**5-inch FPV freestyle quadcopter, ready built**

**Who and why**
- For a specialist retailer that sells to FPV pilots and repairs what it sells. Its customers fly acrobatics and film them, and want a craft that arrives built and tested.
- Pilots crash often. Repairs must be quick and use common spares.

**Volume and cost**
- 150 a year.
- Unit cost of at most 250 euros, without battery or radio receiver.

**Size and mass**
- At most 340 x 300 x 110 mm with propellers turning and antenna fitted.
- 360 g without battery.

**Flight**
- Carries 380 g: a six-cell battery (220 g) and an action camera (160 g).
- Total thrust at least six times the loaded weight.
- Frame takes 19 N of thrust at each rotor.
- Payload stays put, and the craft survives, at 8 g in turns and landings.
- At least 3 minutes of hard flying on 1.3 Ah.

**Camera**
- Live analogue video at 5.8 GHz.
- Pilot sets the view anywhere from level to 40 degrees up; it holds in flight.
- A flat obstacle met nose first never touches the lens.

**Use and repair**
- Dry weather, dust, grass and concrete. No screw head touches flat ground.
- A broken arm is changed in 15 minutes with hand tools, without soldering.
- Space and a 5 V serial socket for the owner's receiver.

**Must fit**
- Battery: 22.2 V, 25.2 V full, XT60 plug.
- Propellers: 5.1 inch, M5 shaft.
- Motors: four M3 on a 16 mm circle.
- Circuit boards: M3 on a 30.5 mm square.
- Camera: 19 mm wide, M2 side threads.
- Antenna: SMA.

**Design reasoning**

**What the numbers ask**

At the brief's limits the craft weighs 360 + 380 = 740 g, or 7.3 N. Six times that is 44 N, so 11 N a rotor. The frame has its own figure of 19 N a rotor. At 8 g the payload presses with 0.38 x 9.81 x 8 = 30 N.

Three minutes on 1.3 Ah allows 26 A on average. That is well under the XT60's 60 A, so bursts size the wiring, not cruising.

**Fitting four discs round a narrow body**

The propellers sweep 130 mm. A square pattern of 140 mm would be compact, but leaves 10 mm between the left and right discs, and the body has to stand there. A square of 177 mm makes room for the body, but is 307 mm long, over the limit of 300. So I make the pattern wider than long: 177 mm across and 140 mm fore and aft. The swept outline is 307 x 270 mm, neighbouring discs clear by 10 mm, and the upper nose bumpers clear the discs by 6 mm.

The battery could hang below or lie on top. Below, it would need long legs and take every landing. I put it on top, and the arms can then ride 5.5 mm over the ground.

**Arms that come off**

One plate with four arms has the fewest screws, but a single break means stripping the whole craft. I use four separate arms, clamped between a bottom and a middle plate by two M3 screws each. The outline is the same on both faces, so one part turned over serves all four corners.

Each arm is 5 mm thick and 11 mm wide, with a 4 mm window along the middle that saves 1 g. The weakest section is at the window's inner end, 62 mm from the motor. There 19 x 62 = 1,180 N mm acts on 28 mm³, which is 42 MPa. If the whole loaded craft lands on one foot at 8 g, about 61 N under the motor, it is 135 MPa.

7075-T6 aluminium plate is about as stiff, and cheaper to buy and to cut, but would add 9 g an arm, or 36 g to a craft that is already too heavy. So I choose carbon laminate with half its fibres along the arm, which breaks in bending only above about 400 MPa. The mass limit decides this, and cost pays for it. The arms are routed under water, which binds the dust, and chamfered on both faces.

The three plates are phenolic laminate, also routed. It is cheap, and it insulates under open boards. It is less stiff than carbon, which I accept. The bottom plate is 2.5 mm and runs forward to the nose; the middle and top plates are 2 mm. The middle plate runs rearward and carries the video transmitter. Eight aluminium posts join the decks: two of 27 mm at the nose and six of 20 mm on the middle plate. Four of the short posts are also the nuts of the arm roots, so they are hexagon bar that a 5 mm spanner can hold.

**Rotors**

For 11 N the ideal power through a 130 mm disc is about 200 W. At half that efficiency the shaft needs about 400 W, or 0.13 N m at 30,000 rpm. A bought 2207 motor of 1,750 rpm/V gives about 5.5 mN m an ampere, and is rated at 0.12 N m lasting (22 A) and 0.21 N m at its peak (40 A). So full thrust is for bursts, as in this kind of flying. Gearing would add mass and parts to break, so the drive is direct. Thrust pulls the shaft's lower flange against the lower bearing, which bears on a step in the motor's tube. The open bell cools the windings.

**Power and boards**

Four motors at 40 A make 160 A. In 5 s that warms 12 AWG leads by about 60 K and uses 0.22 Ah, a sixth of the pack. A 680 uF capacitor sits across the supply. It lies in a silicone saddle, and one cable tie holds it and both battery leads, so that a pull on the plug doesn't reach the solder.

The speed controller is lowest, since the motor and battery leads end there. The flight controller with its gyro is above. Both sit on silicone grommets on the 30.5 mm square. An eight-wire harness joins them. Three leads from each motor run along the arm in a flat PVC cover, which is taped down. Three wires go to the camera, with slack for tilting, and four to the transmitter. A coaxial pigtail goes on to the SMA socket.

**A nose that takes the knock**

The camera turns on two M2 screws between printed mounts that grip the front posts. Side plates would do the same, but need slots in both decks. The tilt runs from 11 degrees down, where the case meets the upper bumpers, to 46 up, where the lens meets the top plate. The lens reaches furthest at about 27 degrees, to 70.1 mm ahead of the craft's centre. All three bumpers stand at 71.5 mm.

Bumpers, camera mounts, guard feet and antenna holder are five shapes and ten pieces a craft. At 150 craft a year five moulds can't be paid for, so I print them in PA12 powder. A softer filament print would absorb more. PA12 needs no supports and nests in batches, but it doesn't stretch over a post, so the lower bumper's eyes and the mounts' sleeves are slit to spring open.

**Building and mending**

The frame is built upside down on a jig: posts, middle plate with its press nuts and stack screws, arms, bottom plate. Then come guards, covers, motors, boards, transmitter, antenna holder, lower bumper, camera and top deck. Propellers go on last, after testing. Two 20 mm straps lie in the 51 mm between the root posts, which stop them from sliding toward the blades.

To change an arm, six screws come out from below: two at the root and four under the motor. The cover peels off and stays on the leads. The arm slides outward, since its notch is open toward the stack screw's head.

**Check against the brief**

- Size: met, 307 x 270 x 99 mm.
- Mass: missed. I estimate 394 g, still to be weighed: 368 g with bare boards, about 16 g of leads and 10 g of components on the boards. Lighter guard feet, plates, screws and motors must save the 34 g that are too many, with strength and thrust worked out anew.
- Payload at 8 g: the top plate sees about 30 of the 100 MPa or so that the laminate bears; the straps' pull is still to be added. The straps' hold is to be tested.
- Thrust of six times the weight: to be tested. At 774 g loaded it takes 11.4 N a rotor.
- Frame at 19 N a rotor: the arm has ample margin. The clamp in the laminate plates is to be tested.
- Landing at 8 g: to be tested, once the plates are worked out for the 61 x 80 = 4,900 N mm that one foot puts on its arm's root screws. PA12 feet are hard and pass on more shock than soft ones.
- Three minutes: to be tested. An average of 20 A would give 3.9, or 3.1 with the usual fifth left in the pack.
- Camera from 0 to 40 degrees: met, -11 to 46. Its hold by friction is to be tested; the lens at 8 g asks only about 2 mN m.
- Lens behind the nose: by 1.4 mm at the least, at every angle. Whether the bumpers and the gripped mounts keep that gap in a crash is to be tested.
- Screw heads off flat ground: met at rest, by 1.35 mm. In a hard landing the arms bend, and whether the heads touch then is to be tested.
- Arm change: met for tools and soldering; the 15 minutes are to be timed.
- Dry weather and dust: the boards are open. Lacquer must seal them once their leads are soldered, except at the sockets and the barometer; the assembly order lacks that step so far. The speed controller relies on the propellers' wash and bears high current only for seconds; its temperature in flight is to be measured.
- Live analogue video at 5.8 GHz: met, with the bought camera and transmitter.
- Receiver: space met, with about 11 x 30 mm of clear floor between the middle plate and the tilting camera. The 5 V serial socket isn't in the model yet: the flight controller is drawn bare.
- Standard fittings: met, with XT60, 5.1-inch propellers on M5, four M3 on 16 mm, boards on 30.5 mm, a 19 mm camera and SMA. Arms, plates and prints aren't common spares, so the retailer must be asked to stock them.
- Cost: not costed; a priced parts list must come before release. Phenolic plates, mould-free prints and bought motors serve it. The carbon arms take some of that back, and lighter screws and motors will take more.

Two further weak spots remain. Changing the speed controller or a motor needs soldering, and is to be timed. There is also no fuse or switch: pulling the plug isolates the craft. A short after a crash could set the pack on fire. Such craft fly without a fuse, since one that blows in the air drops them, but the retailer must still be asked whether that hazard is acceptable. The manual must tell the pilot to stop the rotors by radio before reaching for the plug, which sits between the rear blades, and to stay away from a pack that smokes.

**Still too heavy**

The model that follows doesn't have the lighter guard feet, plates, screws and motors yet. The mass holds up its release, and so do the missing receiver socket, lacquering step and priced parts list.

design.py (build123d, millimetres) builds the pieces and their assembly, and ends with product, the parts list, where each made piece names the folder of its shop programs. Its other words: bodies: what moves as one, the first standing still; joins: how the copies of a body hold; joints: a tree, each at 0 in the pose drawn; holds_by: the pair that keeps a setting, or hand, or load; flexible: thin and springy; stops: copies that meet at the end of a range; cables: drawn only; order: each copy with the way it comes from, and how far; show: about six seconds of the product at work; in_place: wound, tied or threaded where it sits; carries: the load of its use; yearly: how many are made in a year; spec: the ratings, loads, sizes and flows of such a product; drives: what moves each axis; tools: tool points with their payload; balances: it walks, flies, swims or balances; tolerances: datums, sizes and fits that matter, by piece. Part 1 of 2:

FILE: design.py
"""5-inch FPV freestyle quadcopter. The nose points to -y, so the craft's own left is +x."""

import math

from build123d import *


# Rotor pattern: 226 diagonal, wider than long
MOTOR_X, MOTOR_Y = 88.5, 70
ARM_ANGLE = 36
CORNERS = [(-1, -1), (1, -1), (1, 1), (-1, 1)]  # front right, front left, rear left, rear right
SIDES = (-1, 1)
BLADE_ANGLES = [101, 119, 90, 90]

# Decks, from the floor up
SOLE = 5.5  # the guard's floor under the arm
ARM_T, BOTTOM_T, PLATE_T = 5, 2.5, 2
SHORT_POST = 20
LONG_POST = SHORT_POST + ARM_T + PLATE_T
BOTTOM_Z = SOLE - BOTTOM_T
ARM_TOP = SOLE + ARM_T
DECK_Z = ARM_TOP + PLATE_T
TOP_Z = DECK_Z + SHORT_POST

# Screw holes
M3, M3_CORE, M3_CLEAR, M3_HEAD_ROOM = 3, 2.5, 3.2, 6.4
M2, M2_CLEAR = 2, 2.2
WASHER_D, WASHER_T = 5, 0.3  # standard M2 washer
PRESS_NUT_HOLE, PRESS_NUT_D, PRESS_NUT_H, PRESS_NUT_SHANK = 4.2, 5.56, 1.5, 1.5  # standard M3 broaching nut
PRINT_PLAY = 0.2  # a side, between a print and what it slides over
PUSH_FIT = 0.1  # a thick printed eye is this much under its post
SPRING_FIT, SLIT = 0.3, 1  # a thin one is this much under it; both are slit, and spring open to grip it
PUSH_LIMITS, SPRING_LIMITS = [-0.14, 0.07], [-0.05, 0.16]  # on the two bores: the widest of each still grips the thinnest post

# Posts and screw patterns
POST_D, POST_THREAD, POST_EDGE = 5, 8, 0.3
POST_CORNERS = POST_D / math.cos(math.radians(30))  # the short posts are hexagon bar
NOSE_POST, ROOT_POST, TAIL_POST = (13, -64), (14, 28), (11.5, 72)
ARM_SCREW = (26, 19)
STACK, SMALL_STACK = 30.5, 20  # the two standard flight stack patterns
MOTOR_CIRCLE, MOTOR_RELIEF = 16, 7  # standard 16 mm four-screw motor mount
VTX_Y = 54.5

# Outlines are lists of corners (x, y, radius); symmetric ones give one half.
# Arm: the origin is the motor's axis, +x points outward
ARM_W, ARM_CHAMFER = 11, 0.5
ARM_TIP = [(-24, ARM_W / 2, 20), (-6, 11.8, 6), (3, 9.3, 5), (12, 15.6, 2.4), (16, 11.6, 2.4), (9.8, 3.5, 4)]
ROOT_POST_SIDE = [(-93, 13, 3), (-83.5, 15.5, 4), (-70, ARM_W / 2, 15)]
ROOT_SCREW_SIDE = [(-68, -ARM_W / 2, 20), (-80, -10, 5), (-96, -9, 1.5)]
ROOT_END, ROOT_END_R = (-100, -98), 1.5  # the two horns beside the notch
ARM_WINDOW_X, ARM_WINDOW_L, ARM_WINDOW_W = -45, 38, 4  # under the wire cover, it lightens the arm

# Guard foot, in the arm's frame
GUARD_H, GUARD_NECK, GUARD_RAMP, GUARD_LIP = 12, -22, -10, 1.2
GUARD_EDGE = [(GUARD_NECK, 8, 0.8), (-14.5, 10.5, 8), (-6.5, 14.8, 6), (2.6, 11.3, 4), (11.5, 20.2, 6.2), (20.4, 11.3, 6.2), (12, 2.9, 4)]
GUARD_WELL = 3.5  # depth of the screw head wells

# Wire cover
COVER_W, COVER_H, COVER_WALL, COVER_R = 9.5, 3.6, 0.7, 1.2
COVER_L, COVER_START = 47, -26

# Plates
WAIST = [(21, 7, 10), (29, 13.5, 4), (31.5, 20.5, 4)]  # one quarter, round the arm screws
CLAMP_END = [(18, 32.5, 4), (11, 33.5, 4), (6, 27, 6)]
NOSE_DECK = [(18.5, 32, 8), (15, 42, 12), (16, 56, 20), (16, 67.2, 3.2), (5, 67.2, 2), (3, 66, 2)]
TAIL_DECK = [(18.5, 32, 8), (15, 42, 12), (15.5, 77, 4), (6, 77, 2), (4, 74, 2)]
CENTRE_HOLE = 11
DECK_WINDOW, NOSE_WINDOWS = (12, 14), (-38, -54)
TOP_EDGE = [(8.5, -57, 3.5), (9.7, -63.5, 5), (9.7, -67.3, 3), (16.3, -67.3, 3), (16.3, -58, 20), (15.6, -52, 20), (15.6, -38, 8),
            (18.4, -29, 8), (18.4, 30, 6), (15, 38, 8), (15.8, 77, 4), (5, 77, 1.5), (5, 72.5, 2)]
WINDOW_R = 1  # corners of all windows
LATTICE_START, LATTICE_PITCH, LATTICE_COUNT = -31, 17, 5
DIAMOND = (11, 10.5)
DART = [(2, 0), (8.6, -6), (8.6, 6)]
NOSE_DIAMOND, NOSE_DIAMOND_Y = (7, 8), -48
SLOT_W = 2.2
STRAP_SLOT, STRAP_SLOT_L = (13, 1), 34
TAIL_SLOT, TAIL_SLOT_L = (9, 59), 14
SHORT_SLOT, SHORT_SLOT_L = (4.5, 63), 6
PAD_W, PAD_FRONT, PAD_REAR, PAD_R = 21.6, -39, 45, 2
PAD_T = 3  # holds the pack 1.35 clear of the screw heads beside it

# Camera: standard 19 mm micro size with M2 side threads and an M12 lens
CAMERA_W, CAMERA_FRONT, CAMERA_BACK = 19, 4, 6
CAMERA_Y, CAMERA_Z = -55.5, 20.5
CAMERA_TILT, TILT_LOW, TILT_HIGH = 25, -11, 46  # the case meets the upper bumpers, and the lens the top plate
CAMERA_THREAD = 4  # depth of the brass inserts
LENS_D, LENS_NECK, LENS_SEAT, LENS_TIP, GLASS_D = 14.4, 12, 7, 13, 8

# Printed nose pieces
MOUNT_D, MOUNT_H, MOUNT_EAR = 6.8, 7.4, 1.6
BUMPER_FRONT = -71.5  # all three bumpers stand 1.4 ahead of the lens at its furthest
CAP_D, CAP_DROP, CAP_LIP, CAP_WELL = 9, 5, 1.2, 6.1
BUMPER_W, BUMPER_REAR, BUMPER_R = 34.8, -60, 5
BUMPER_RISE, BUMPER_SKIRT, BUMPER_NOTCH = 5, 1.5, (7, 5.5)

# Tail: antenna holder, SMA connector (1/4-36 UNS) and antenna
ANTENNA_Y, LEAD_Y = 88, 76
HOLDER_D, HOLDER_T, HOLDER_NOSE, HOLDER_RIB = 8.4, 3, 13, 2
HOLDER_H = SHORT_POST - PRINT_PLAY
HOLDER_TOP = DECK_Z + HOLDER_H
SMA_D, SMA_PITCH, SMA_HEX, SMA_L, SMA_NUT_H = 6.35, 0.706, 8, 10, 2
SMA_Z = HOLDER_TOP - HOLDER_T
SMA_POCKET = SMA_HEX + 0.3  # across its flats
SMA_PLUG_H, SMA_PLUG_DEPTH = 7.5, 4.5
SMA_PLUG_Z = SMA_Z + SMA_L - SMA_PLUG_DEPTH
STEM_D, HEAD_D, HEAD_H, HEAD_Z, HEAD_WALL = 3.4, 13.6, 15, 83.5, 0.9

# Battery plug, standard XT60, on 12 AWG silicone leads
XT60_W, XT60_T, XT60_H, XT60_PITCH, XT60_PIN = 15.6, 8, 16, 7.2, 3.5
XT60_Z, SHEATH_H, SHEATH_LAP, SHEATH_WALL = 70, 11, 5, 0.6
GRIP_W, GRIP_Z, GRIP_COUNT, GRIP_PITCH, GRIP_DEPTH = 8, 6.5, 4, 1.2, 0.3  # finger grooves
LEAD_D, LEAD_THROAT = 3.8, 3
LEAD_X = LEAD_D / 2 + 0.1
BEND = 3  # radius of the cables' bends, in diameters

# Motor 2207; heights from the mounting face
BELL_D, BELL_BORE, BELL_LIP, BELL_FOOT, BELL_TOP = 27.8, 25.6, 24, 5, 17.3
SEAT_D, SEAT_Z, SPOKES, SPOKE_W = 11, 19, 18, 0.8
BASE_D, BASE_T, BASE_ARM, TUBE_D, TUBE_TOP = 21.5, 3.5, 5.6, 10.6, 14.5
STATOR_D, STATOR_H, STATOR_Z, TEETH, MAGNETS, AIR_GAP = 22, 7, 7, 12, 14, 0.25
SHAFT_D, STUD_D, STUD_L = 4, 5, 14  # standard M5 propeller shaft; it stands 2 out of its lock nut
STUD_TOP = SEAT_Z + STUD_L
COLLAR_D, COLLAR_TOP = 7, 15.5
BEARING_D, BEARING_W, RACE_D, LOWER_BEARING = 9, 4, 5.6, 1.8  # 684ZZ
TAB_W, TAB_END, TAB_Z, TAB_T = 5, -13, 0.4, 0.8  # the base's tab under the leads
SLEEVE_W, SLEEVE_WALL, SLEEVE_ENDS = 7, 0.4, ((-12, 4.6), (-21, 3.2))  # shrunk over the leads; x and height of its ends
BEARING_SEATS = (LOWER_BEARING, TUBE_TOP - BEARING_W)

# Propeller 5.1 x 4.1 inch; blade rows are radius, chord, angle, thickness, sweep
HUB_D, HUB_H, HUB_BORE, BLADES = 13, 7, 5.1, 3
BLADE = [(4.5, 7, 40, 2.2, 0), (10, 9.2, 35, 1.9, 0), (18, 13, 29, 1.6, -0.3), (28, 15, 25, 1.3, -0.5),
         (40, 13.8, 21.5, 1.1, -0.4), (52, 10.8, 18, 0.9, -0.5), (61, 7, 15.5, 0.7, -1.2), (64.9, 3.6, 14.5, 0.5, -2.2)]
AEROFOIL = [(0.5, 0), (0.44, 0.5), (0.2, 0.95), (-0.15, 0.75), (-0.5, 0.1)], [(-0.5, -0.1), (-0.15, 0), (0.2, -0.05), (0.44, -0.2), (0.5, 0)]
NUT_FLANGE, NUT_HEX, NUT_H = 10.8, 8, 5

# Flight stack
BOARD_T, BOARD_HOLE, BOARD_R = 1.6, 4, 3
ESC_SIZE, FC_SIZE = 44, 38
GROMMET_D, GROMMET_SHORT, GROMMET_TALL = 5.6, 1.5, 3
ESC_Z = DECK_Z + PRESS_NUT_H + GROMMET_SHORT
FC_Z = ESC_Z + BOARD_T + 2 * GROMMET_TALL
PACK_VOLTS, CHARGED_VOLTS, MOTOR_AMPS, FULL_THRUST = 22.2, 25.2, 40, 19
PHASE_PAD_X, PHASE_PAD_Y, PHASE_HOLE = 19.9, (2, 6, 10), 2.3
BATTERY_PAD, BATTERY_HOLE = (7.5, 18.5), 4.6
CAPACITOR_D, CAPACITOR_L, CAPACITOR_PITCH, CAPACITOR_WIRE = 10, 16, 5, 0.6  # a can may be 0.5 wider and 1.5 longer
CAPACITOR_Y, CAPACITOR_PAD_Y, CAPACITOR_HOLE, CAPACITOR_BEND = 23, 20.4, 0.9, 1.2
SADDLE_W, SADDLE_T, SADDLE_FLOOR, SADDLE_WALL = 19, 3, 2, 1.6
CAPACITOR_Z = DECK_Z + SADDLE_FLOOR + CAPACITOR_D / 2
TIED_LEAD = (CAPACITOR_D / 2 + SADDLE_WALL + LEAD_D / 2, CAPACITOR_Z)  # x, z of a battery lead where it lies in the saddle
TIE_Y, TIE_W, TIE_T, TIE_HEAD, TIE_WEB, TIE_SLOT_L = 35, 2.5, 1, (3.6, 4.7, 5), 16, 5
SOCKET_H = 1.5  # middle of a JST-SH socket over its board
CAMERA_SOCKET_X, RECEIVER_SOCKET_X = 8.3, -8.3  # either side of the speed controller's socket
VTX_SIZE, VTX_SPACER, VTX_CAN = 26, 2, (14, 22, 3)
VTX_Z = DECK_Z + VTX_SPACER

# Straps, standard 20 x 250: centre lines (x, z, flare of the rear edge) as they stand without a battery.
# Both lie between the root posts, which keep them from sliding toward the propellers
STRAP_W, STRAP_T, BUCKLE_WIRE, BUCKLE_SPAN = 20, 2.4, 2, 7
STRAP_Y = (-17, 4)
UNDER = TOP_Z - STRAP_T / 2
FRONT_STRAP = dict(
    y=STRAP_Y[0], buckle=(-42, 55), angle=15,
    loop=[(-42, 53, 0), (-38.5, 46.5, 0), (-33.5, 40, 0), (-26.5, 34.5, 0), (-18, UNDER, 0), (-9, UNDER, 0), (0, UNDER, 0),
          (9, UNDER, 0), (18, UNDER, 0), (23, 35, 0), (24.5, 42.5, 0), (22.5, 49.5, 0), (16, 56, 0), (7, 61, 1),
          (-4.5, 64, 1), (-16, 63.5, 1), (-25, 59.5, 1), (-31, 56, 0), (-34.5, 55, 0)],
    tail=[(-36, 58.5, 0), (-29.5, 63, 0), (-22.5, 67.5, 0), (-15.5, 69, 1), (-4.5, 67, 2), (7, 62.5, 2), (17, 57, 2), (28, 50.5, 2)],
    seam=[(-43.5, 53, 0), (-40.5, 46.5, 0), (-38, 42.5, 0), (-37.5, 39, 0)])
REAR_STRAP = dict(
    y=STRAP_Y[1], buckle=(-23, 36), angle=95,
    loop=[(-22, 34, 0), (-17, UNDER, 0), (-8, UNDER, 0), (0, UNDER, 0), (8, UNDER, 0), (17, UNDER, 0), (21.5, 35, 0), (20.5, 44, 0),
          (14.5, 52, 1), (6.5, 59.5, 2), (-3, 64.5, 2), (-10.5, 66, 2), (-14.5, 61.5, 3), (-14, 54, 4), (-14, 47.5, 3), (-18, 43.5, 1), (-22, 42, 0)],
    tail=[(-26, 43, 0), (-28, 49.5, 1), (-24.5, 60.5, 1), (-20.5, 70.5, 0), (-13.5, 75.5, 0), (0, 73.5, 0), (8.5, 69, 0), (15, 60.5, 1), (19, 48, 0)])

UP = (Align.CENTER, Align.CENTER, Align.MIN)
DOWN = (Align.CENTER, Align.CENTER, Align.MAX)


def pair(x, y):
    return [(side * x, y) for side in SIDES]


def four(x, y):
    return [(sx * x, sy * y) for sx, sy in CORNERS]


def across_x(corners):
    """The other half of an outline that is symmetric about the x axis."""
    return [(x, -y, r) for x, y, r in reversed(corners)]


def across_y(corners):
    """The other half of an outline that is symmetric about the y axis."""
    return [(-x, y, r) for x, y, r in reversed(corners)]


def outline(corners):
    """A face from corners (x, y, radius)."""
    with BuildSketch(mode=Mode.PRIVATE) as face:
        Polygon(*[corner[:2] for corner in corners], align=None)
        for x, y, radius in corners:
            if radius:
                fillet(face.vertices().sort_by_distance((x, y, 0))[0], radius)
    return face.sketch


def diamond(width, length):
    return outline([(width / 2, 0, WINDOW_R), (0, length / 2, WINDOW_R), (-width / 2, 0, WINDOW_R), (0, -length / 2, WINDOW_R)])


def on_arm(x, y):
    """A point of the frame, in the coordinates of the rear left arm."""
    point = Vector(x - MOTOR_X, y - MOTOR_Y).rotate(Axis.Z, -ARM_ANGLE)
    return point.X, point.Y


STACK_HOLES = four(STACK / 2, STACK / 2)
VTX_HOLES = [(x, VTX_Y + y) for x, y in four(SMALL_STACK / 2, SMALL_STACK / 2)]
MOTOR_HOLES = four(*[MOTOR_CIRCLE / 2 * math.cos(math.radians(45))] * 2)
CLAMP_HOLES, GUARD_HOLES = MOTOR_HOLES[0::2], MOTOR_HOLES[1::2]  # the two diagonals
SHORT_POSTS = four(*ROOT_POST) + pair(*TAIL_POST)
NOSE_POSTS = pair(*NOSE_POST)


# Frame

def arm_outline():
    x, y = on_arm(STACK / 2, STACK / 2)
    half = M3_HEAD_ROOM / 2
    notch = [(ROOT_END[1], y - half, ROOT_END_R), (x + half, y - half, half - 0.2), (x + half, y + half, half - 0.2), (ROOT_END[0], y + half, ROOT_END_R)]
    return outline((ARM_TIP + across_x(ARM_TIP) + ROOT_SCREW_SIDE + notch + ROOT_POST_SIDE)[::-1])


def make_arm():
    """Alike on both faces: turned over, it serves the other side. The notch clears a stack screw's head."""
    with BuildPart() as arm:
        extrude(arm_outline(), amount=ARM_T)
        chamfer(arm.edges().filter_by(Plane.XY), ARM_CHAMFER)
        with Locations(*MOTOR_HOLES, on_arm(*ROOT_POST), on_arm(*ARM_SCREW)):
            Hole(M3_CLEAR / 2)
        Hole(MOTOR_RELIEF / 2)
        with BuildSketch(), Locations((ARM_WINDOW_X, 0)):
            SlotOverall(ARM_WINDOW_L, ARM_WINDOW_W)
        extrude(amount=ARM_T, mode=Mode.SUBTRACT)
    return arm.part


def deck_outline(front, rear):
    half = across_x(WAIST + front) + WAIST + rear
    return outline(half + across_y(half))


def make_bottom_plate():
    """Lies under the arms and runs forward to carry the front posts; the bay behind the camera is left for the pilot's own receiver."""
    with BuildPart() as plate:
        with BuildSketch():
            add(deck_outline(NOSE_DECK, CLAMP_END))
            Circle(CENTRE_HOLE / 2, mode=Mode.SUBTRACT)
            with Locations(*[(0, y) for y in NOSE_WINDOWS]):
                add(diamond(*DECK_WINDOW), mode=Mode.SUBTRACT)
        extrude(amount=BOTTOM_T)
        with Locations(*NOSE_POSTS, *four(*ROOT_POST), *four(*ARM_SCREW), *STACK_HOLES):  # the last four let a key reach the stack screws
            Hole(M3_CLEAR / 2)
    return plate.part


def make_middle_plate():
    """Clamps the arms from above and runs rearward to carry the transmitter."""
    with BuildPart() as plate:
        with BuildSketch():
            add(deck_outline(CLAMP_END, TAIL_DECK))
            Circle(CENTRE_HOLE / 2, mode=Mode.SUBTRACT)
            with Locations((0, VTX_Y)):
                add(diamond(*DECK_WINDOW), mode=Mode.SUBTRACT)
            with Locations(*pair((TIE_WEB + SLOT_W) / 2, TIE_Y)):
                SlotOverall(TIE_SLOT_L, SLOT_W, rotation=90, mode=Mode.SUBTRACT)
        extrude(amount=PLATE_T)
        with Locations(*SHORT_POSTS):
            Hole(M3_CLEAR / 2)
        with Locations(*four(*ARM_SCREW), *STACK_HOLES):
            Hole(PRESS_NUT_HOLE / 2)
        with Locations(*VTX_HOLES, *four(SMALL_STACK / 2, SMALL_STACK / 2)):
            Hole(M2_CLEAR / 2)
    return plate.part


def lattice():
    """Diamonds along the middle with darts between them, shared by the top plate and its pad."""
    with BuildSketch(mode=Mode.PRIVATE) as windows:
        with Locations(*[(0, LATTICE_START + k * LATTICE_PITCH) for k in range(LATTICE_COUNT)]):
            add(diamond(*DIAMOND))
        with Locations(*[(0, LATTICE_START + (k + 0.5) * LATTICE_PITCH) for k in range(LATTICE_COUNT - 1)]):
            with PolarLocations(0, 2):
                add(outline([(x, y, WINDOW_R) for x, y in DART]))
    return windows.sketch


def top_outline():
    return outline(TOP_EDGE + across_y(TOP_EDGE))


def make_top_plate():
    with BuildPart() as plate:
        with BuildSketch():
            add(top_outline())
            add(lattice(), mode=Mode.SUBTRACT)
            with Locations((0, NOSE_DIAMOND_Y)):
                add(diamond(*NOSE_DIAMOND), mode=Mode.SUBTRACT)
            for place, length in ((STRAP_SLOT, STRAP_SLOT_L), (TAIL_SLOT, TAIL_SLOT_L), (SHORT_SLOT, SHORT_SLOT_L)):
                with Locations(*pair(*place)):
                    SlotOverall(length, SLOT_W, rotation=90, mode=Mode.SUBTRACT)
        extrude(amount=PLATE_T)
        with Locations(*NOSE_POSTS, *SHORT_POSTS):
            Hole(M3_CLEAR / 2)
    return plate.part


def post(length, across):
    """Tapped at both ends; across is its largest diameter."""
    edge = POST_EDGE + (across - POST_D) / 2
    with BuildPart() as spacer:
        Cylinder(across / 2, length, align=UP)
        chamfer(spacer.edges().filter_by(GeomType.CIRCLE), edge)
        Hole(M3_CORE / 2)
        with Locations((0, 0, 0), (0, 0, length - POST_THREAD)):
            Cylinder(M3 / 2, POST_THREAD, align=UP, mode=Mode.SUBTRACT)
    return spacer.part


def make_long_post():
    return post(LONG_POST, POST_D)


def make_short_post():
    """Four of them are the nuts that clamp the arms, so a 5 mm spanner holds them."""
    with BuildPart() as spacer:
        add(post(SHORT_POST, POST_D + 1))
        with BuildSketch():
            RegularPolygon(POST_D / 2, 6, major_radius=False)
        extrude(amount=SHORT_POST, mode=Mode.INTERSECT)
    return spacer.part


def make_battery_pad():
    with BuildPart() as pad:
        with BuildSketch():
            with Locations((0, (PAD_FRONT + PAD_REAR) / 2)):
                RectangleRounded(PAD_W, PAD_REAR - PAD_FRONT, PAD_R)
            add(lattice(), mode=Mode.SUBTRACT)
        extrude(amount=PAD_T)
    return pad.part


def bundle():
    """What the cable tie closes round, in section: the capacitor, both battery leads and the web of the middle plate."""
    with BuildSketch(mode=Mode.PRIVATE) as section:
        with BuildLine():
            for centre, radius in [((0, CAPACITOR_Z), CAPACITOR_D / 2), *[(lead, LEAD_D / 2) for lead in pair(*TIED_LEAD)]]:
                CenterArc(centre, radius, 0, 180)
            Line(*pair(TIE_WEB / 2, ARM_TOP))
        make_hull()
    return section.sketch


def make_capacitor_saddle():
    """A soft cradle: it lifts the capacitor off the deck, lets it follow the damped board, and keeps the battery leads off its can"""
    x, z = TIED_LEAD[0], CAPACITOR_Z - DECK_Z
    with BuildPart() as saddle:
        with BuildSketch():
            with Locations((0, -DECK_Z)):
                add(bundle())
            Rectangle(SADDLE_W, z, align=(Align.CENTER, Align.MIN), mode=Mode.INTERSECT)
            with Locations((0, z)):
                Circle(CAPACITOR_D / 2, mode=Mode.SUBTRACT)
            with Locations(*pair(x, z)):
                Circle(LEAD_D / 2, mode=Mode.SUBTRACT)
        extrude(amount=SADDLE_T)
    return saddle.part


def make_wire_cover():
    """Keeps the propeller off the three motor leads."""
    with BuildPart() as cover:
        with BuildSketch(Plane.YZ):
            RectangleRounded(COVER_W, COVER_H, COVER_R)
            offset(amount=-COVER_WALL, mode=Mode.SUBTRACT)
        extrude(amount=COVER_L)
    return cover.part


# Printed pieces

def make_guard_foot():
    """Cups the arm's tip; its sole ramps up to the arm. Two screws pass its floor and clamp the motor on the bare arm; the other two, only snug, hold the guard."""
    with BuildPart() as guard:
        extrude(outline((GUARD_EDGE + across_x(GUARD_EDGE))[::-1]), amount=GUARD_H)
        with BuildSketch(Plane.XY.offset(SOLE)):
            offset(arm_outline(), amount=PRINT_PLAY)
        extrude(amount=GUARD_H, mode=Mode.SUBTRACT)
        with BuildSketch(Plane.XZ):
            Polygon((GUARD_NECK, 0), (GUARD_RAMP, 0), (GUARD_NECK, SOLE - GUARD_LIP), align=None)
        extrude(amount=BELL_D, both=True, mode=Mode.SUBTRACT)
        with Locations(*[Location((x, y, 0), (180, 0, 0)) for x, y in GUARD_HOLES]):
            CounterBoreHole(M3 / 2 + PRINT_PLAY, M3_HEAD_ROOM / 2, GUARD_WELL)
        with Locations(*CLAMP_HOLES):
            Hole(M3_HEAD_ROOM / 2)
        Hole(MOTOR_RELIEF / 2)
    return guard.part


def make_lower_bumper():
    """Pushed down the front posts until it lies on the bottom plate, whose nose its skirt wraps."""
    half = [(BUMPER_NOTCH[0] / 2, BUMPER_FRONT + BUMPER_NOTCH[1], 0.5), (BUMPER_NOTCH[0] / 2, BUMPER_FRONT, 1),
            (BUMPER_W / 2, BUMPER_FRONT, BUMPER_R), (BUMPER_W / 2, BUMPER_REAR, 1)]
    with BuildPart() as bumper:
        with BuildSketch(Plane.XY.offset(-BUMPER_SKIRT)):
            add(outline(half + across_y(half)))
        extrude(amount=BUMPER_SKIRT + BUMPER_RISE)
        with BuildSketch():
            offset(deck_outline(NOSE_DECK, CLAMP_END), amount=PRINT_PLAY)
        extrude(amount=-BUMPER_SKIRT, mode=Mode.SUBTRACT)
        with BuildSketch(), Locations(*NOSE_POSTS):
            Circle((POST_D - PUSH_FIT) / 2)
            Rectangle(SLIT, POST_D, align=(Align.CENTER, Align.MIN))  # behind the post
        extrude(amount=BUMPER_RISE, mode=Mode.SUBTRACT)
    return bumper.part


def make_upper_bumper():
    """A cap on a front post, slid over the top plate's ear; the screw's head lies sunk in it. z = 0 is the plate's underside."""
    ear, nose = TOP_EDGE[3][0] - NOSE_POST[0], NOSE_POST[1] - BUMPER_FRONT - CAP_D / 2
    with BuildPart() as cap:
        with BuildSketch(Plane.XY.offset(-CAP_DROP)), Locations((0, -nose / 2)):
            SlotCenterToCenter(nose, CAP_D, rotation=90)
        extrude(amount=CAP_DROP + PLATE_T + CAP_LIP)
        chamfer(cap.edges().group_by(Axis.Z)[-1], 0.3)
        with BuildSketch(Plane.XY.offset(-PRINT_PLAY)):
            Circle(ear + PRINT_PLAY)
            with Locations((0, CAP_D / 2)):
                Rectangle(2 * CAP_D, CAP_D)
        extrude(amount=PLATE_T + 2 * PRINT_PLAY, mode=Mode.SUBTRACT)
        with Locations((0, 0, PLATE_T + CAP_LIP)):
            CounterBoreHole(POST_D / 2 + PRINT_PLAY, CAP_WELL / 2, PLATE_T)
    return cap.part


def make_camera_mount():
    """A thin slit sleeve that springs on to a front post, with an ear that the pivot screw clamps to the camera; turned over, it serves the other side."""
    reach = CAMERA_Y - NOSE_POST[1]
    inner = CAMERA_W / 2 - NOSE_POST[0]
    with BuildPart() as mount:
        Cylinder(MOUNT_D / 2, MOUNT_H)
        with BuildSketch(Plane.YZ.offset(inner)):
            with Locations(((reach + MOUNT_H / 2) / 2, 0)):
                Rectangle(reach + MOUNT_H / 2, MOUNT_H)
            with Locations((reach, 0)):
                Circle(M2 / 2 + PRINT_PLAY, mode=Mode.SUBTRACT)
        extrude(amount=MOUNT_EAR)
        fillet(mount.edges().filter_by(Axis.X).group_by(Axis.Y)[-1], MOUNT_H / 2 - 0.1)
        with BuildSketch():
            Circle((POST_D - SPRING_FIT) / 2)
            Rectangle(POST_D, SLIT, rotation=60, align=(Align.MIN, Align.CENTER))
        extrude(amount=MOUNT_H, both=True, mode=Mode.SUBTRACT)
    return mount.part


def make_antenna_holder():
    """Slides over the rear posts; its shelf carries the SMA socket, keyed in a hexagon pocket, and guides the battery leads, which are pressed in through a throat"""
    x, y = TAIL_POST
    with BuildPart() as holder:
        with BuildSketch(Plane.XY.offset(HOLDER_H)):
            with Locations((0, ANTENNA_Y)):
                Circle(HOLDER_NOSE / 2)
            add(outline([(-x - HOLDER_D / 3, y - 1, 0), (x + HOLDER_D / 3, y - 1, 0), (x + HOLDER_D / 3, y + 2, 0), (HOLDER_NOSE * 0.4, ANTENNA_Y + 3, 0),
                         (-HOLDER_NOSE * 0.4, ANTENNA_Y + 3, 0), (-x - HOLDER_D / 3, y + 2, 0)]))
            with Locations((0, LEAD_Y - 2 * PRINT_PLAY)):
                SlotCenterToCenter(2 * LEAD_X, LEAD_D + 6 * PRINT_PLAY, mode=Mode.SUBTRACT)
                Rectangle(LEAD_THROAT, HOLDER_D, align=(Align.CENTER, Align.MAX), mode=Mode.SUBTRACT)
            with Locations((0, ANTENNA_Y)):
                Circle(SMA_D / 2 + PRINT_PLAY, mode=Mode.SUBTRACT)
        extrude(amount=-HOLDER_T)
        for side in SIDES:
            toward = Vector(side * HOLDER_NOSE / 2 - side * x, ANTENNA_Y - 3 - y)
            with BuildSketch(Plane((side * x, y, 0), x_dir=toward, z_dir=toward.cross(Vector(0, 0, 1)))):
                Polygon((0, 0), (HOLDER_D / 3, 0), (toward.length, HOLDER_H - HOLDER_T), (0, HOLDER_H - HOLDER_T), align=None)
            extrude(amount=HOLDER_RIB / 2, both=True)
        with BuildSketch(Plane.XY.offset(HOLDER_H - HOLDER_T)), Locations((0, ANTENNA_Y)):
            Circle(HOLDER_NOSE / 2)
            RegularPolygon(SMA_POCKET / 2, 6, major_radius=False, rotation=30, mode=Mode.SUBTRACT)
        extrude(amount=-SMA_NUT_H)
        with Locations(*pair(x, y)):
            Cylinder(HOLDER_D / 2, HOLDER_H, align=UP)
            Hole(POST_CORNERS / 2 + PRINT_PLAY)
    return holder.part


# Circuit boards, bare

def board(size):
    with BuildPart() as laminate:
        with BuildSketch():
            RectangleRounded(size, size, BOARD_R)
        extrude(amount=BOARD_T)
        with Locations(*STACK_HOLES):
            Hole(BOARD_HOLE / 2)
    return laminate.part


def make_speed_controller():
    """With plated holes for the motor and battery leads and the capacitor."""
    with BuildPart() as laminate:
        add(board(ESC_SIZE))
        with Locations(*[place for y in PHASE_PAD_Y for place in four(PHASE_PAD_X, y)]):
            Hole(PHASE_HOLE / 2)
        with Locations(*pair(*BATTERY_PAD)):
            Hole(BATTERY_HOLE / 2)
        with Locations(*pair(CAPACITOR_PITCH / 2, CAPACITOR_PAD_Y)):
            Hole(CAPACITOR_HOLE / 2)
    return laminate.part


def make_flight_controller():
    return board(FC_SIZE)


# Bought: outrunner motor

def make_motor_base():
    with BuildPart() as base:
        with BuildSketch():
            with PolarLocations(0, 2, 45, 180):
                SlotOverall(BASE_D, BASE_ARM)
            Circle(TUBE_D / 2 + 1)
        extrude(amount=BASE_T)
        with Locations((0, 0, TAB_Z)):
            Box(-TAB_END, TAB_W, TAB_T, align=(Align.MAX, Align.CENTER, Align.MIN))
        Cylinder(TUBE_D / 2, TUBE_TOP, align=UP)
        with Locations(*MOTOR_HOLES):
            Hole(M3 / 2)
        Hole(BEARING_D / 2 - 0.7)  # the step that keeps the bearings apart
        Cylinder(BEARING_D / 2, LOWER_BEARING + BEARING_W, align=UP, mode=Mode.SUBTRACT)
        with Locations((0, 0, TUBE_TOP)):
            Cylinder(BEARING_D / 2, BEARING_W, align=DOWN, mode=Mode.SUBTRACT)
    return base.part


def make_motor_sleeve():
    """Heat-shrink that binds the three leads to the base's tab."""
    with BuildPart() as sleeve:
        for wall, mode in ((0, Mode.ADD), (SLEEVE_WALL, Mode.SUBTRACT)):
            for x, height in SLEEVE_ENDS:
                with BuildSketch(Plane.YZ.offset(x)), Locations((0, height / 2)):
                    RectangleRounded(SLEEVE_W - 2 * wall, height - 2 * wall, 1 - wall)
            loft(mode=mode)
    return sleeve.part


def make_motor_stator():
    with BuildPart() as core:
        with BuildSketch(Plane.XY.offset(STATOR_Z)):
            Circle(STATOR_D / 2)
            Circle(STATOR_D / 2 - 0.7, mode=Mode.SUBTRACT)
            with PolarLocations(STATOR_D / 2, TEETH, 180 / TEETH):
                Rectangle(3, 1.3, mode=Mode.SUBTRACT)
            with PolarLocations(0, TEETH):
                Rectangle(STATOR_D / 2 - 0.3, 1.5, align=(Align.MIN, Align.CENTER))
            Circle(TUBE_D / 2 + 1)
            Circle(TUBE_D / 2, mode=Mode.SUBTRACT)
        extrude(amount=STATOR_H)
    return core.part


def make_motor_winding():
    """Twelve coils on the teeth, linked under the core."""
    inner, outer = TUBE_D / 2 + 1.1, STATOR_D / 2 - 1
    with BuildPart() as winding:
        with BuildPart(mode=Mode.PRIVATE) as coil:
            for radius, width in ((inner, 3), (outer, 4.4)):
                with BuildSketch(Plane.YZ.offset(radius)):
                    RectangleRounded(width, STATOR_H + 2.6, 1.2)
            loft()
            Box(STATOR_D, 1.5, STATOR_H, mode=Mode.SUBTRACT)
        with Locations((0, 0, STATOR_Z + STATOR_H / 2)), PolarLocations(0, TEETH):
            add(coil.part)
        with BuildSketch(Plane.XY.offset(STATOR_Z - 0.9)):
            Circle(inner + 2.4)
            Circle(inner + 1, mode=Mode.SUBTRACT)
        extrude(amount=-1.4)
    return winding.part


def make_motor_bell():
    """The bare flux ring, with a lip that holds the crown."""
    with BuildPart() as bell:
        with BuildSketch(Plane.XZ) as wall:
            Polygon((BELL_BORE / 2, BELL_FOOT), (BELL_D / 2, BELL_FOOT), (BELL_D / 2, BELL_TOP), (BELL_LIP / 2, BELL_TOP),
                    (BELL_LIP / 2, BELL_TOP - 1.3), (BELL_BORE / 2, BELL_TOP - 1.3), align=None)
            chamfer(wall.vertices().group_by(Axis.X)[-1], 0.3)
        revolve(axis=Axis.Z)
    return bell.part


def make_motor_magnets():
    """Fourteen arc magnets on their retaining ring."""
    with BuildPart() as magnets:
        with BuildSketch(Plane.XY.offset(STATOR_Z - 1)):
            Circle(BELL_BORE / 2)
            Circle(STATOR_D / 2 + AIR_GAP, mode=Mode.SUBTRACT)
        extrude(amount=STATOR_H + 1)
        with Locations((0, 0, STATOR_Z - 0.4)), PolarLocations(BELL_LIP / 2, MAGNETS):
            Box(3, 0.9, STATOR_H + 1, align=UP, mode=Mode.SUBTRACT)
    return magnets.part


def make_motor_crown():
    """Propeller seat and spokes, pressed on the shaft down to its collar."""
    with BuildPart() as crown:
        with BuildPart(mode=Mode.PRIVATE) as spoke:
            with BuildSketch(Plane.XZ):
                Polygon((SEAT_D / 2 - 1, BELL_TOP - 0.6), (BELL_LIP / 2 - 0.3, BELL_TOP - 1.3), (BELL_LIP / 2 - 0.3, BELL_TOP - 0.1), (SEAT_D / 2 - 1, SEAT_Z - 0.1), align=None)
            extrude(amount=SPOKE_W / 2, both=True)
        with BuildSketch(Plane.XZ):
            Polygon((STUD_D / 2, COLLAR_TOP), (SEAT_D / 2 - 1, COLLAR_TOP), (SEAT_D / 2, COLLAR_TOP + 0.6), (SEAT_D / 2, SEAT_Z), (STUD_D / 2, SEAT_Z), align=None)
            with Locations((BELL_LIP / 2, BELL_TOP - 1.3)):
                Rectangle(0.5, 1, align=(Align.MAX, Align.MIN))
        revolve(axis=Axis.Z)
        with PolarLocations(0, SPOKES):
            add(spoke.part)
    return crown.part


def make_motor_shaft():
    """With the end screw that keeps the bell on."""
    with BuildPart() as shaft:
        with BuildSketch(Plane.XZ):
            Polygon((0, 0.2), (RACE_D / 2 - 0.5, 0.2), (RACE_D / 2, 0.8), (RACE_D / 2, LOWER_BEARING), (SHAFT_D / 2, LOWER_BEARING),
                    (SHAFT_D / 2, TUBE_TOP), (RACE_D / 2, TUBE_TOP), (COLLAR_D / 2, TUBE_TOP + 0.5), (COLLAR_D / 2, COLLAR_TOP),
                    (STUD_D / 2, COLLAR_TOP), (STUD_D / 2, STUD_TOP - 0.5), (STUD_D / 2 - 0.5, STUD_TOP), (0, STUD_TOP), align=None)
        revolve(axis=Axis.Z)
        with BuildSketch():
            RegularPolygon(1, 6, major_radius=False)
        extrude(amount=1.4, mode=Mode.SUBTRACT)
    return shaft.part


def ring(outer, inner, height):
    with BuildPart() as sleeve:
        Cylinder(outer / 2, height, align=UP)
        Hole(inner / 2)
    return sleeve.part


def make_bearing_outer_ring():
    return ring(BEARING_D, RACE_D + 0.1, BEARING_W)


def make_bearing_inner_ring():
    return ring(RACE_D, SHAFT_D, BEARING_W)


# Bought: propellers

def make_ccw_propeller():
    with BuildPart() as propeller:
        with BuildPart(mode=Mode.PRIVATE) as blade:
            for radius, chord, angle, thickness, sweep in BLADE:
                with BuildSketch(Plane((radius, sweep, HUB_H / 2 - 0.3), x_dir=(0, 1, 0), z_dir=(1, 0, 0)).rotated((angle, 0, 0))):
                    with BuildLine():
                        back, face = [Spline(*[(x * chord, y * thickness) for x, y in side]) for side in AEROFOIL]
                        Line(back @ 1, face @ 0)
                    make_face()
            loft()
        Cylinder(HUB_D / 2, HUB_H, align=UP)
        chamfer(propeller.edges().filter_by(GeomType.CIRCLE), 0.4)
        with PolarLocations(0, BLADES):
            add(blade.part)
        Hole(HUB_BORE / 2)
    return propeller.part


def make_cw_propeller():
    with BuildPart() as propeller:
        add(make_ccw_propeller())
        mirror(about=Plane.XZ, mode=Mode.REPLACE)
    return propeller.part


def make_propeller_nut():
    with BuildPart() as nut:
        with BuildSketch():
            RegularPolygon(NUT_HEX / 2, 6, major_radius=False)
        extrude(amount=NUT_H - 1.2)
        Cylinder(NUT_HEX / 2 - 0.1, NUT_H, align=UP)
        fillet(nut.edges().group_by(Axis.Z)[-1], 0.7)
        with BuildSketch(Plane.XZ):
            Polygon((0, 0), (NUT_FLANGE / 2, 0), (NUT_FLANGE / 2, 0.9), (NUT_HEX / 2 - 0.5, 2), (0, 2), align=None)
        revolve(axis=Axis.Z)
        Hole(STUD_D / 2)
    return nut.part


# Bought: camera; the origin is its pivot, and it looks along -y

def make_camera():
    with BuildPart() as case:
        with BuildSketch(Plane.XZ.offset(-CAMERA_BACK)):
            RectangleRounded(CAMERA_W, CAMERA_W, 1)
        extrude(amount=CAMERA_BACK + CAMERA_FRONT)
        chamfer(case.edges().group_by(Axis.Y)[-1], 0.6)
        for depth, width, radius in ((CAMERA_FRONT, CAMERA_W, 1), (LENS_SEAT, LENS_NECK + 1, 4)):
            with BuildSketch(Plane.XZ.offset(depth)):
                RectangleRounded(width, width, radius)
        loft()
        for side in SIDES:
            with Locations(Location((side * CAMERA_W / 2, 0, 0), (0, side * 90, 0))):
                Cylinder(M2 / 2, CAMERA_THREAD, align=DOWN, mode=Mode.SUBTRACT)
    return case.part


def make_camera_lens():
    """Barrel with its knurled lock ring."""
    with BuildPart() as lens:
        with BuildSketch(Plane.XZ.offset(LENS_SEAT)):
            Circle(LENS_D / 2 - 0.1)
            with PolarLocations(LENS_D / 2, 24):
                Circle(0.45, mode=Mode.SUBTRACT)
        extrude(amount=1.4)
        with BuildSketch():
            Polygon((0, -LENS_SEAT), (0, 1 - LENS_TIP), (GLASS_D / 2, 1 - LENS_TIP), (GLASS_D / 2, -LENS_TIP), (LENS_D / 2 - 0.6, -LENS_TIP),
                    (LENS_D / 2, 0.6 - LENS_TIP), (LENS_D / 2, 3.5 - LENS_TIP), (LENS_NECK / 2, 4 - LENS_TIP), (LENS_NECK / 2, -LENS_SEAT), align=None)
        revolve(axis=Axis.Y)
    return lens.part


def make_camera_glass():
    with BuildPart() as glass:
        with BuildSketch():
            with BuildLine():
                Polyline((0, -LENS_TIP - 0.6), (0, 1 - LENS_TIP), (GLASS_D / 2, 1 - LENS_TIP), (GLASS_D / 2, 0.4 - LENS_TIP))
                TangentArc((0, -LENS_TIP - 0.6), (GLASS_D / 2, 0.4 - LENS_TIP), tangent=(1, 0))
            make_face()
        revolve(axis=Axis.Y)
    return glass.part


# Bought: video link

def make_transmitter_board():
    with BuildPart() as card:
        with BuildSketch():
            RectangleRounded(VTX_SIZE, VTX_SIZE, 2)
        extrude(amount=BOARD_T)
        with GridLocations(SMALL_STACK, SMALL_STACK, 2, 2):
            Hole(M2_CLEAR / 2)
    return card.part


def make_transmitter_shield():
    with BuildPart() as can:
        Box(*VTX_CAN, align=UP)
        fillet(can.edges().filter_by(Axis.Z), 1)
        with BuildSketch(Plane.XZ.offset(-VTX_SIZE / 2)):  # MMCX socket
            with Locations((0, VTX_CAN[2] / 2)):
                Circle(VTX_CAN[2] / 2 - 0.2)
        extrude(amount=(VTX_SIZE - VTX_CAN[1]) / 2)
    return can.part


def make_transmitter_spacer():
    return ring(2 * M2, M2_CLEAR, VTX_SPACER)


def make_sma_socket():
    with BuildPart() as socket:
        with BuildSketch():
            RegularPolygon(SMA_HEX / 2, 6, major_radius=False, rotation=30)
        extrude(amount=-SMA_NUT_H)
        Cylinder(SMA_D / 2, SMA_L, align=UP)
        Cylinder(STEM_D / 2, 3 * SMA_NUT_H, align=DOWN)
    return socket.part


def make_sma_nut():
    return hex_nut(SMA_D, SMA_HEX, SMA_NUT_H)


def make_antenna_plug():
    with BuildPart() as plug:
        with BuildSketch():
            RegularPolygon(SMA_HEX / 2, 6, major_radius=False, rotation=30)
        extrude(amount=SMA_PLUG_H)
        chamfer(plug.edges().group_by(Axis.Z)[-1], 0.5)
        Cylinder(SMA_D / 2, SMA_PLUG_DEPTH, align=UP, mode=Mode.SUBTRACT)
    return plug.part


def make_antenna_stem():
    """Semi-rigid coaxial stem and the element that it carries; z = 0 is the foot of the cap."""
    with BuildPart() as stem:
        Cylinder(STEM_D / 2, HEAD_Z - SMA_PLUG_Z - SMA_PLUG_H, align=DOWN)
        Cylinder(STEM_D / 2, HEAD_H / 2, align=UP)
        with Locations((0, 0, HEAD_H - 2)):
            Cylinder(HEAD_D / 2 - HEAD_WALL - 0.2, HEAD_H / 2, align=DOWN)
        chamfer(stem.edges().group_by(Axis.Z)[-1], 1)
    return stem.part


def make_antenna_cap():
    with BuildPart() as cap:
        Cylinder(HEAD_D / 2, HEAD_H, align=UP)
        fillet(cap.edges().filter_by(GeomType.CIRCLE), 3)
        offset(amount=-HEAD_WALL, mode=Mode.SUBTRACT)
        Cylinder(STEM_D / 2, 2 * HEAD_WALL, align=UP, mode=Mode.SUBTRACT)
    return cap.part


# Bought: supply

def xt60_outline(grow=0):
    """Keyed by two bevelled corners."""
    w, t, bevel = XT60_W / 2 + grow, XT60_T / 2 + grow, XT60_T / 3
    return outline([(-w, -t, 0.6), (w - bevel, -t, 0.6), (w, bevel - t, 0.6), (w, t - bevel, 0.6), (w - bevel, t, 0.6), (-w, t, 0.6)])


def make_battery_plug():
    with BuildPart() as plug:
        extrude(xt60_outline(), amount=XT60_H)
        with BuildSketch(Plane.XY.offset(XT60_H)):
            add(xt60_outline(-0.8))
        extrude(amount=-XT60_H / 2, mode=Mode.SUBTRACT)
        with Locations(*pair(XT60_PITCH / 2, 0)):
            Hole(XT60_PIN / 2)
        with Locations(*[(0, side * XT60_T / 2, GRIP_Z + k * GRIP_PITCH) for side in SIDES for k in range(GRIP_COUNT)]):
            Box(GRIP_W, 2 * GRIP_DEPTH, GRIP_PITCH / 2, mode=Mode.SUBTRACT)
    return plug.part


def make_plug_pin():
    with BuildPart() as pin:
        with Locations((0, 0, -2)):
            Cylinder(XT60_PIN / 2, XT60_H + 1, align=UP)
        fillet(pin.edges().group_by(Axis.Z)[-1], 1)
    return pin.part


def make_plug_sheath():
    with BuildPart() as sheath:
        with BuildSketch(Plane.XY.offset(SHEATH_LAP)):
            add(xt60_outline(SHEATH_WALL))
        extrude(amount=-SHEATH_H)
        extrude(xt60_outline(), amount=SHEATH_LAP, mode=Mode.SUBTRACT)
        with Locations(*pair(XT60_PITCH / 2, 0)):
            Hole(XT60_PIN / 2 + 0.3)
        with Locations(*[(0, side * (XT60_T / 2 + SHEATH_WALL), -k * GRIP_PITCH) for side in SIDES for k in range(GRIP_COUNT)]):
            Box(GRIP_W, 2 * GRIP_DEPTH, GRIP_PITCH / 2, mode=Mode.SUBTRACT)
    return sheath.part


def make_capacitor():
    """Lies along +y; its two wires point to -y and bend down through the board."""
    reach, drop = CAPACITOR_PAD_Y - CAPACITOR_Y, ESC_Z - CAPACITOR_Z - 0.8
    with BuildPart() as capacitor:
        with BuildSketch(Plane.XZ):
            Circle(CAPACITOR_D / 2)
        extrude(amount=-CAPACITOR_L)
        fillet(capacitor.edges().filter_by(GeomType.CIRCLE), 0.8)
        for x, _ in pair(CAPACITOR_PITCH / 2, 0):
            with BuildLine(mode=Mode.PRIVATE) as wire:
                FilletPolyline((x, 0, 0), (x, reach, 0), (x, reach, drop), radius=CAPACITOR_BEND)
            with BuildSketch(Plane.XZ), Locations((x, 0)):
                Circle(CAPACITOR_WIRE / 2)
            sweep(path=wire.wire())
    return capacitor.part


def make_cable_tie():
    """Through the middle plate and round the saddle, with the capacitor and both battery leads in it, so that no pull or knock reaches their solder."""
    with BuildPart() as tie:
        with BuildSketch(Plane.XZ.offset(-TIE_Y)):
            offset(bundle(), amount=TIE_T)
            add(bundle(), mode=Mode.SUBTRACT)
        extrude(amount=TIE_W / 2, both=True)
        with Locations((TIED_LEAD[0] + LEAD_D / 2, TIE_Y, CAPACITOR_Z)):
            Box(*TIE_HEAD, align=(Align.MIN, Align.CENTER, Align.CENTER))
    return tie.part


def make_grommet():
    """Drawn as the stack nuts squeeze it; z = 0 is the board's face under the short flange."""
    with BuildPart() as grommet:
        with Locations((0, 0, -GROMMET_SHORT)):
            Cylinder(GROMMET_D / 2, GROMMET_SHORT + BOARD_T + GROMMET_TALL, align=UP)
        fillet(grommet.edges().filter_by(GeomType.CIRCLE), 0.4)
        with BuildSketch():
            Circle(GROMMET_D)
            Circle(BOARD_HOLE / 2, mode=Mode.SUBTRACT)
        extrude(amount=BOARD_T, mode=Mode.SUBTRACT)
        Hole(M3 / 2 + 0.05)
    return grommet.part


# Bought: battery straps

def ribbon(rows, rear, hand):
    """The section of a length of webbing at its front or rear edge; hand is 1 if it runs clockwise."""
    line = Edge.make_spline([(x, z) for x, z, _ in rows])
    edges = [[], []]
    for x, z, flare in rows:
        outward = line.tangent_at((x, z, 0)).rotate(Axis.Z, 90 * hand)
        for edge, side in zip(edges, SIDES):
            edge.append(Vector(x, z) + outward * (flare * rear + side * STRAP_T / 2))
    with BuildSketch(mode=Mode.PRIVATE) as section:
        with BuildLine():
            Spline(*edges[0])
            Spline(*edges[1])
            Line(edges[0][0], edges[1][0])
            Line(edges[0][-1], edges[1][-1])
        make_face()
    return section.sketch


def strap(y, buckle, angle, loop, tail, seam=None):
    """Sewn to one bar of the buckle, led under the top plate, round the other bar and hooked back on itself."""
    bars = [Vector(buckle), Vector(buckle) + Vector(BUCKLE_SPAN, 0).rotate(Axis.Z, angle)]
    with BuildPart() as webbing:
        for rows, hand in [(loop, -1), (tail, 1)] + ([(seam, -1)] if seam else []):
            for rear in (0, 1):
                with BuildSketch(Plane.XZ.offset(-y - rear * STRAP_W)):
                    add(ribbon(rows, rear, hand))
            loft(ruled=True)
        for radius, mode in ((BUCKLE_WIRE / 2 + STRAP_T, Mode.ADD), (BUCKLE_WIRE / 2, Mode.SUBTRACT)):
            with BuildSketch(Plane.XZ.offset(-y)), Locations(*bars):
                Circle(radius)
            extrude(amount=-STRAP_W, mode=mode)
    return webbing.part


def make_front_strap():
    return strap(**FRONT_STRAP)


def make_rear_strap():
    return strap(**REAR_STRAP)


def make_buckle():
    with BuildPart() as buckle:
        with BuildSketch(mode=Mode.PRIVATE) as ring_line:
            with Locations((BUCKLE_SPAN / 2, STRAP_W / 2)):
                RectangleRounded(BUCKLE_SPAN, STRAP_W + 2 * BUCKLE_WIRE, BUCKLE_WIRE)
        with BuildSketch(Plane.XZ.offset(-STRAP_W / 2)):
            Circle(BUCKLE_WIRE / 2)
        sweep(path=ring_line.sketch.wire())
    return buckle.part


# Bought: fasteners

def button_screw(length):
    """ISO 7380 M3."""
    with BuildPart() as screw:
        with BuildSketch(Plane.XZ):
            with BuildLine():
                Polyline((1.2, 1.65), (0, 1.65), (0, -length), (M3 / 2 - 0.35, -length), (M3 / 2, 0.35 - length), (M3 / 2, 0), (2.85, 0), (2.85, 0.25))
                RadiusArc((2.85, 0.25), (1.2, 1.65), -3)
            make_face()
        revolve(axis=Axis.Z)
        with BuildSketch(Plane.XY.offset(1.65)):
            RegularPolygon(1, 6, major_radius=False)
        extrude(amount=-1.1, mode=Mode.SUBTRACT)
    return screw.part


def cap_screw(length):
    """ISO 4762 M2."""
    with BuildPart() as screw:
        Cylinder(1.9, M2, align=UP)
        Cylinder(M2 / 2, length, align=DOWN)
        chamfer(screw.edges().group_by(Axis.Z)[0] + screw.edges().group_by(Axis.Z)[-1], 0.2)
        with BuildSketch(Plane.XY.offset(M2)):
            RegularPolygon(0.75, 6, major_radius=False)
        extrude(amount=-1.1, mode=Mode.SUBTRACT)
    return screw.part


def hex_nut(thread, flats, height):
    with BuildPart() as nut:
        with BuildSketch():
            RegularPolygon(flats / 2, 6, major_radius=False)
        extrude(amount=height)
        Hole(thread / 2)
    return nut.part


def make_press_nut():
    """Its knurl, 4.68 across, cuts its own grooves in the plate; the teeth are drawn cut back to the hole"""
    with BuildPart() as nut:
        with BuildSketch():
            Circle(PRESS_NUT_HOLE / 2 + 0.04)
            with PolarLocations(PRESS_NUT_HOLE / 2 + 0.04, 16):
                Circle(0.2, mode=Mode.SUBTRACT)
        extrude(amount=-PRESS_NUT_SHANK)
        Cylinder(PRESS_NUT_D / 2, PRESS_NUT_H, align=UP)
        Hole(M3 / 2)
    return nut.part


# Places

def at_motor(sx, sy, z):
    """The frame of an arm: origin on the motor's axis, +x outward."""
    return Location((sx * MOTOR_X, sy * MOTOR_Y, z), (0, 0, sy * (90 - sx * (90 - ARM_ANGLE))))


def buckle_place(y, buckle, angle, **_):
    return Location((buckle[0], y, buckle[1]), (0, -angle, 0))

OVER = Rot(180, 0, 0)
MOTORS = [at_motor(sx, sy, ARM_TOP) for sx, sy in CORNERS]
ARMS = [at_motor(sx, sy, SOLE) if sx == sy else at_motor(sx, sy, ARM_TOP) * OVER for sx, sy in CORNERS]
PROPELLERS = [Location((sx * MOTOR_X, sy * MOTOR_Y, ARM_TOP + SEAT_Z), (0, 0, angle)) for (sx, sy), angle in zip(CORNERS, BLADE_ANGLES)]
CAMERA = Location((0, CAMERA_Y, CAMERA_Z), (-CAMERA_TILT, 0, 0))
PIVOT_SEATS = [CAMERA * Location((side * (CAMERA_W / 2 + MOUNT_EAR), 0, 0), (0, side * 90, 0)) for side in SIDES]
PLUG = Pos(0, LEAD_Y, XT60_Z)

if __name__ == "__main__":
    arm, guard, cover = make_arm(), make_guard_foot(), make_wire_cover()
    long_post, short_post, upper_bumper, mount = make_long_post(), make_short_post(), make_upper_bumper(), make_camera_mount()
    base, stator, winding, bell = make_motor_base(), make_motor_stator(), make_motor_winding(), make_motor_bell()
    magnets, crown, shaft, sleeve = make_motor_magnets(), make_motor_crown(), make_motor_shaft(), make_motor_sleeve()
    outer_ring, inner_ring = make_bearing_outer_ring(), make_bearing_inner_ring()
    cw, ccw, propeller_nut = make_cw_propeller(), make_ccw_propeller(), make_propeller_nut()
    grommet, press_nut, buckle, pin, spacer = make_grommet(), make_press_nut(), make_buckle(), make_plug_pin(), make_transmitter_spacer()
    m3 = {length: button_screw(length) for length in (8, 10, 12, 16, 18)}
    m2 = {length: cap_screw(length) for length in (5, 8)}
    m3_nut, m2_nut, washer = hex_nut(M3, 5.5, 1.5), hex_nut(M2, 4, 1.6), ring(WASHER_D, M2_CLEAR, WASHER_T)

    assembly = Compound(children=[
        Pos(0, 0, BOTTOM_Z) * make_bottom_plate(),  # Bottom plate-1
        *[place * arm for place in ARMS],  # Arm
        Pos(0, 0, ARM_TOP) * make_middle_plate(),  # Middle plate-1
        Pos(0, 0, TOP_Z) * make_top_plate(),  # Top plate-1
        Pos(0, 0, TOP_Z + PLATE_T) * make_battery_pad(),  # Battery pad-1
        *[Pos(x, y, SOLE) * long_post for x, y in NOSE_POSTS],  # Long post
        *[Pos(x, y, DECK_Z) * short_post for x, y in SHORT_POSTS],  # Short post
        *[Pos(x, y, DECK_Z) * press_nut for x, y in four(*ARM_SCREW) + STACK_HOLES],  # Press nut
        *[Pos(x, y, BOTTOM_Z) * OVER * m3[12] for x, y in four(*ARM_SCREW)],  # Arm screw
        *[Pos(x, y, BOTTOM_Z) * OVER * m3[16] for x, y in four(*ROOT_POST)],  # Root screw
        *[Pos(x, y, BOTTOM_Z) * OVER * m3[8] for x, y in NOSE_POSTS],  # Post screw
        *[Pos(x, y, ARM_TOP) * OVER * m3[8] for x, y in pair(*TAIL_POST)],  # Post screw
        *[Pos(x, y, TOP_Z + PLATE_T) * m3[8] for x, y in NOSE_POSTS + SHORT_POSTS],  # Post screw
        *[at_motor(sx, sy, 0) * guard for sx, sy in CORNERS],  # Guard foot
        *[place * Pos(COVER_START - COVER_L, 0, COVER_H / 2) * cover for place in MOTORS],  # Wire cover
        *[place * base for place in MOTORS],  # Motor base
        *[place * stator for place in MOTORS],  # Motor stator
        *[place * winding for place in MOTORS],  # Motor winding
        *[place * sleeve for place in MOTORS],  # Motor sleeve
        *[place * Pos(0, 0, z) * outer_ring for place in MOTORS for z in BEARING_SEATS],  # Bearing outer ring
        *[place * Pos(0, 0, z) * inner_ring for place in MOTORS for z in BEARING_SEATS],  # Bearing inner ring
        *[place * shaft for place in MOTORS],  # Motor shaft
        *[place * crown for place in MOTORS],  # Motor crown
        *[place * bell for place in MOTORS],  # Motor bell
        *[place * magnets for place in MOTORS],  # Motor magnets
        *[at_motor(sx, sy, SOLE) * Pos(x, y) * OVER * m3[8] for sx, sy in CORNERS for x, y in CLAMP_HOLES],  # Motor screw
        *[at_motor(sx, sy, GUARD_WELL) * Pos(x, y) * OVER * m3[10] for sx, sy in CORNERS for x, y in GUARD_HOLES],  # Guard screw
        *[place * cw for place in PROPELLERS[0::2]],  # CW propeller
        *[place * ccw for place in PROPELLERS[1::2]],  # CCW propeller
        *[place * Pos(0, 0, HUB_H) * propeller_nut for place in PROPELLERS],  # Propeller nut
        *[Pos(x, y, ARM_TOP) * OVER * m3[18] for x, y in STACK_HOLES],  # Stack screw
        Pos(0, 0, ESC_Z) * make_speed_controller(),  # Speed controller-1
        Pos(0, 0, FC_Z) * make_flight_controller(),  # Flight controller-1
        *[Pos(x, y, ESC_Z) * grommet for x, y in STACK_HOLES],  # Grommet
        *[Pos(x, y, FC_Z + BOARD_T) * OVER * grommet for x, y in STACK_HOLES],  # Grommet
        *[Pos(x, y, FC_Z + BOARD_T + GROMMET_SHORT) * m3_nut for x, y in STACK_HOLES],  # Stack nut
        Pos(0, CAPACITOR_Y, CAPACITOR_Z) * make_capacitor(),  # Capacitor-1
        Location((0, TIE_Y + SADDLE_T / 2, DECK_Z), (90, 0, 0)) * make_capacitor_saddle(),  # Capacitor saddle-1
        make_cable_tie(),  # Cable tie-1
        PLUG * make_battery_plug(),  # Battery plug-1
        PLUG * make_plug_sheath(),  # Plug sheath-1
        *[PLUG * Pos(x, y) * pin for x, y in pair(XT60_PITCH / 2, 0)],  # Plug pin
        Pos(0, 0, SOLE) * make_lower_bumper(),  # Lower bumper-1
        *[Pos(x, y, TOP_Z) * upper_bumper for x, y in NOSE_POSTS],  # Upper bumper
        *[Location((x, y, CAMERA_Z), (0, 180 * (x < 0), 0)) * mount for x, y in NOSE_POSTS],  # Camera mount
        CAMERA * make_camera(),  # Camera-1
        CAMERA * make_camera_lens(),  # Camera lens-1
        CAMERA * make_camera_glass(),  # Camera glass-1
        *[seat * washer for seat in PIVOT_SEATS],  # Pivot washer
        *[seat * Pos(0, 0, WASHER_T) * m2[5] for seat in PIVOT_SEATS],  # Pivot screw
        Pos(0, VTX_Y, VTX_Z) * make_transmitter_board(),  # Transmitter board-1
        Pos(0, VTX_Y, VTX_Z + BOARD_T) * make_transmitter_shield(),  # Transmitter shield-1
        *[Pos(x, y, DECK_Z) * spacer for x, y in VTX_HOLES],  # Transmitter spacer
        *[Pos(x, y, VTX_Z + BOARD_T) * m2[8] for x, y in VTX_HOLES],  # Transmitter screw
        *[Pos(x, y, ARM_TOP) * OVER * m2_nut for x, y in VTX_HOLES],  # Transmitter nut
        Pos(0, 0, DECK_Z) * make_antenna_holder(),  # Antenna holder-1
        Pos(0, ANTENNA_Y, SMA_Z) * make_sma_socket(),  # SMA socket-1
        Pos(0, ANTENNA_Y, HOLDER_TOP) * make_sma_nut(),  # SMA nut-1
        Pos(0, ANTENNA_Y, SMA_PLUG_Z) * make_antenna_plug(),  # Antenna plug-1
        Pos(0, ANTENNA_Y, HEAD_Z) * make_antenna_stem(),  # Antenna stem-1
        Pos(0, ANTENNA_Y, HEAD_Z) * make_antenna_cap(),  # Antenna cap-1
        make_front_strap(),  # Front strap-1
        make_rear_strap(),  # Rear strap-1
        buckle_place(**FRONT_STRAP) * buckle,  # Front buckle-1
        buckle_place(**REAR_STRAP) * buckle,  # Rear buckle-1
    ])


# Product

def copies(name, *numbers):
    return [f"{name}-{n}" for n in numbers]


def made(folder, material, finish):
    return {"folder": folder, "material": material, "finish": finish}


def bought(name, material, finish, grams, **more):
    return {"bought": name, "material": material, "finish": finish, "grams": grams, **more}


def thread(male, d, pitch, start, end):
    return {"male": male, "d": d, "pitch": pitch, "from": start, "to": end}


def post_threads(length):
    return [thread(False, M3, 0.5, [0, 0, 0], [0, 0, POST_THREAD]), thread(False, M3, 0.5, [0, 0, length], [0, 0, length - POST_THREAD])]


def cable(d, finish, corners, on_camera=0):
    """Straight runs between the corners, joined by arcs; the last points may ride on the camera."""
    corners, radius = [Vector(corner) for corner in corners], BEND * d
    ways = [(b - a).normalized() for a, b in zip(corners, corners[1:])]
    points = [(corners[0], ways[0])]
    for corner, before, after in zip(corners[1:], ways, ways[1:]):
        half = math.radians(before.get_angle(after)) / 2
        reach, sag = radius * math.tan(half), radius / math.cos(half) - radius
        middle = [(corner + (after - before).normalized() * sag, (before + after).normalized())] if half > math.pi / 12 else []
        points += [(corner - before * reach, before), *middle, (corner + after * reach, after)]
    points.append((corners[-1], ways[-1]))
    bodies = ["frame"] * (len(points) - on_camera) + ["camera"] * on_camera
    return {"d": d, "finish": finish, "through": [[body, list(point), list(way)] for body, (point, way) in zip(bodies, points)]}
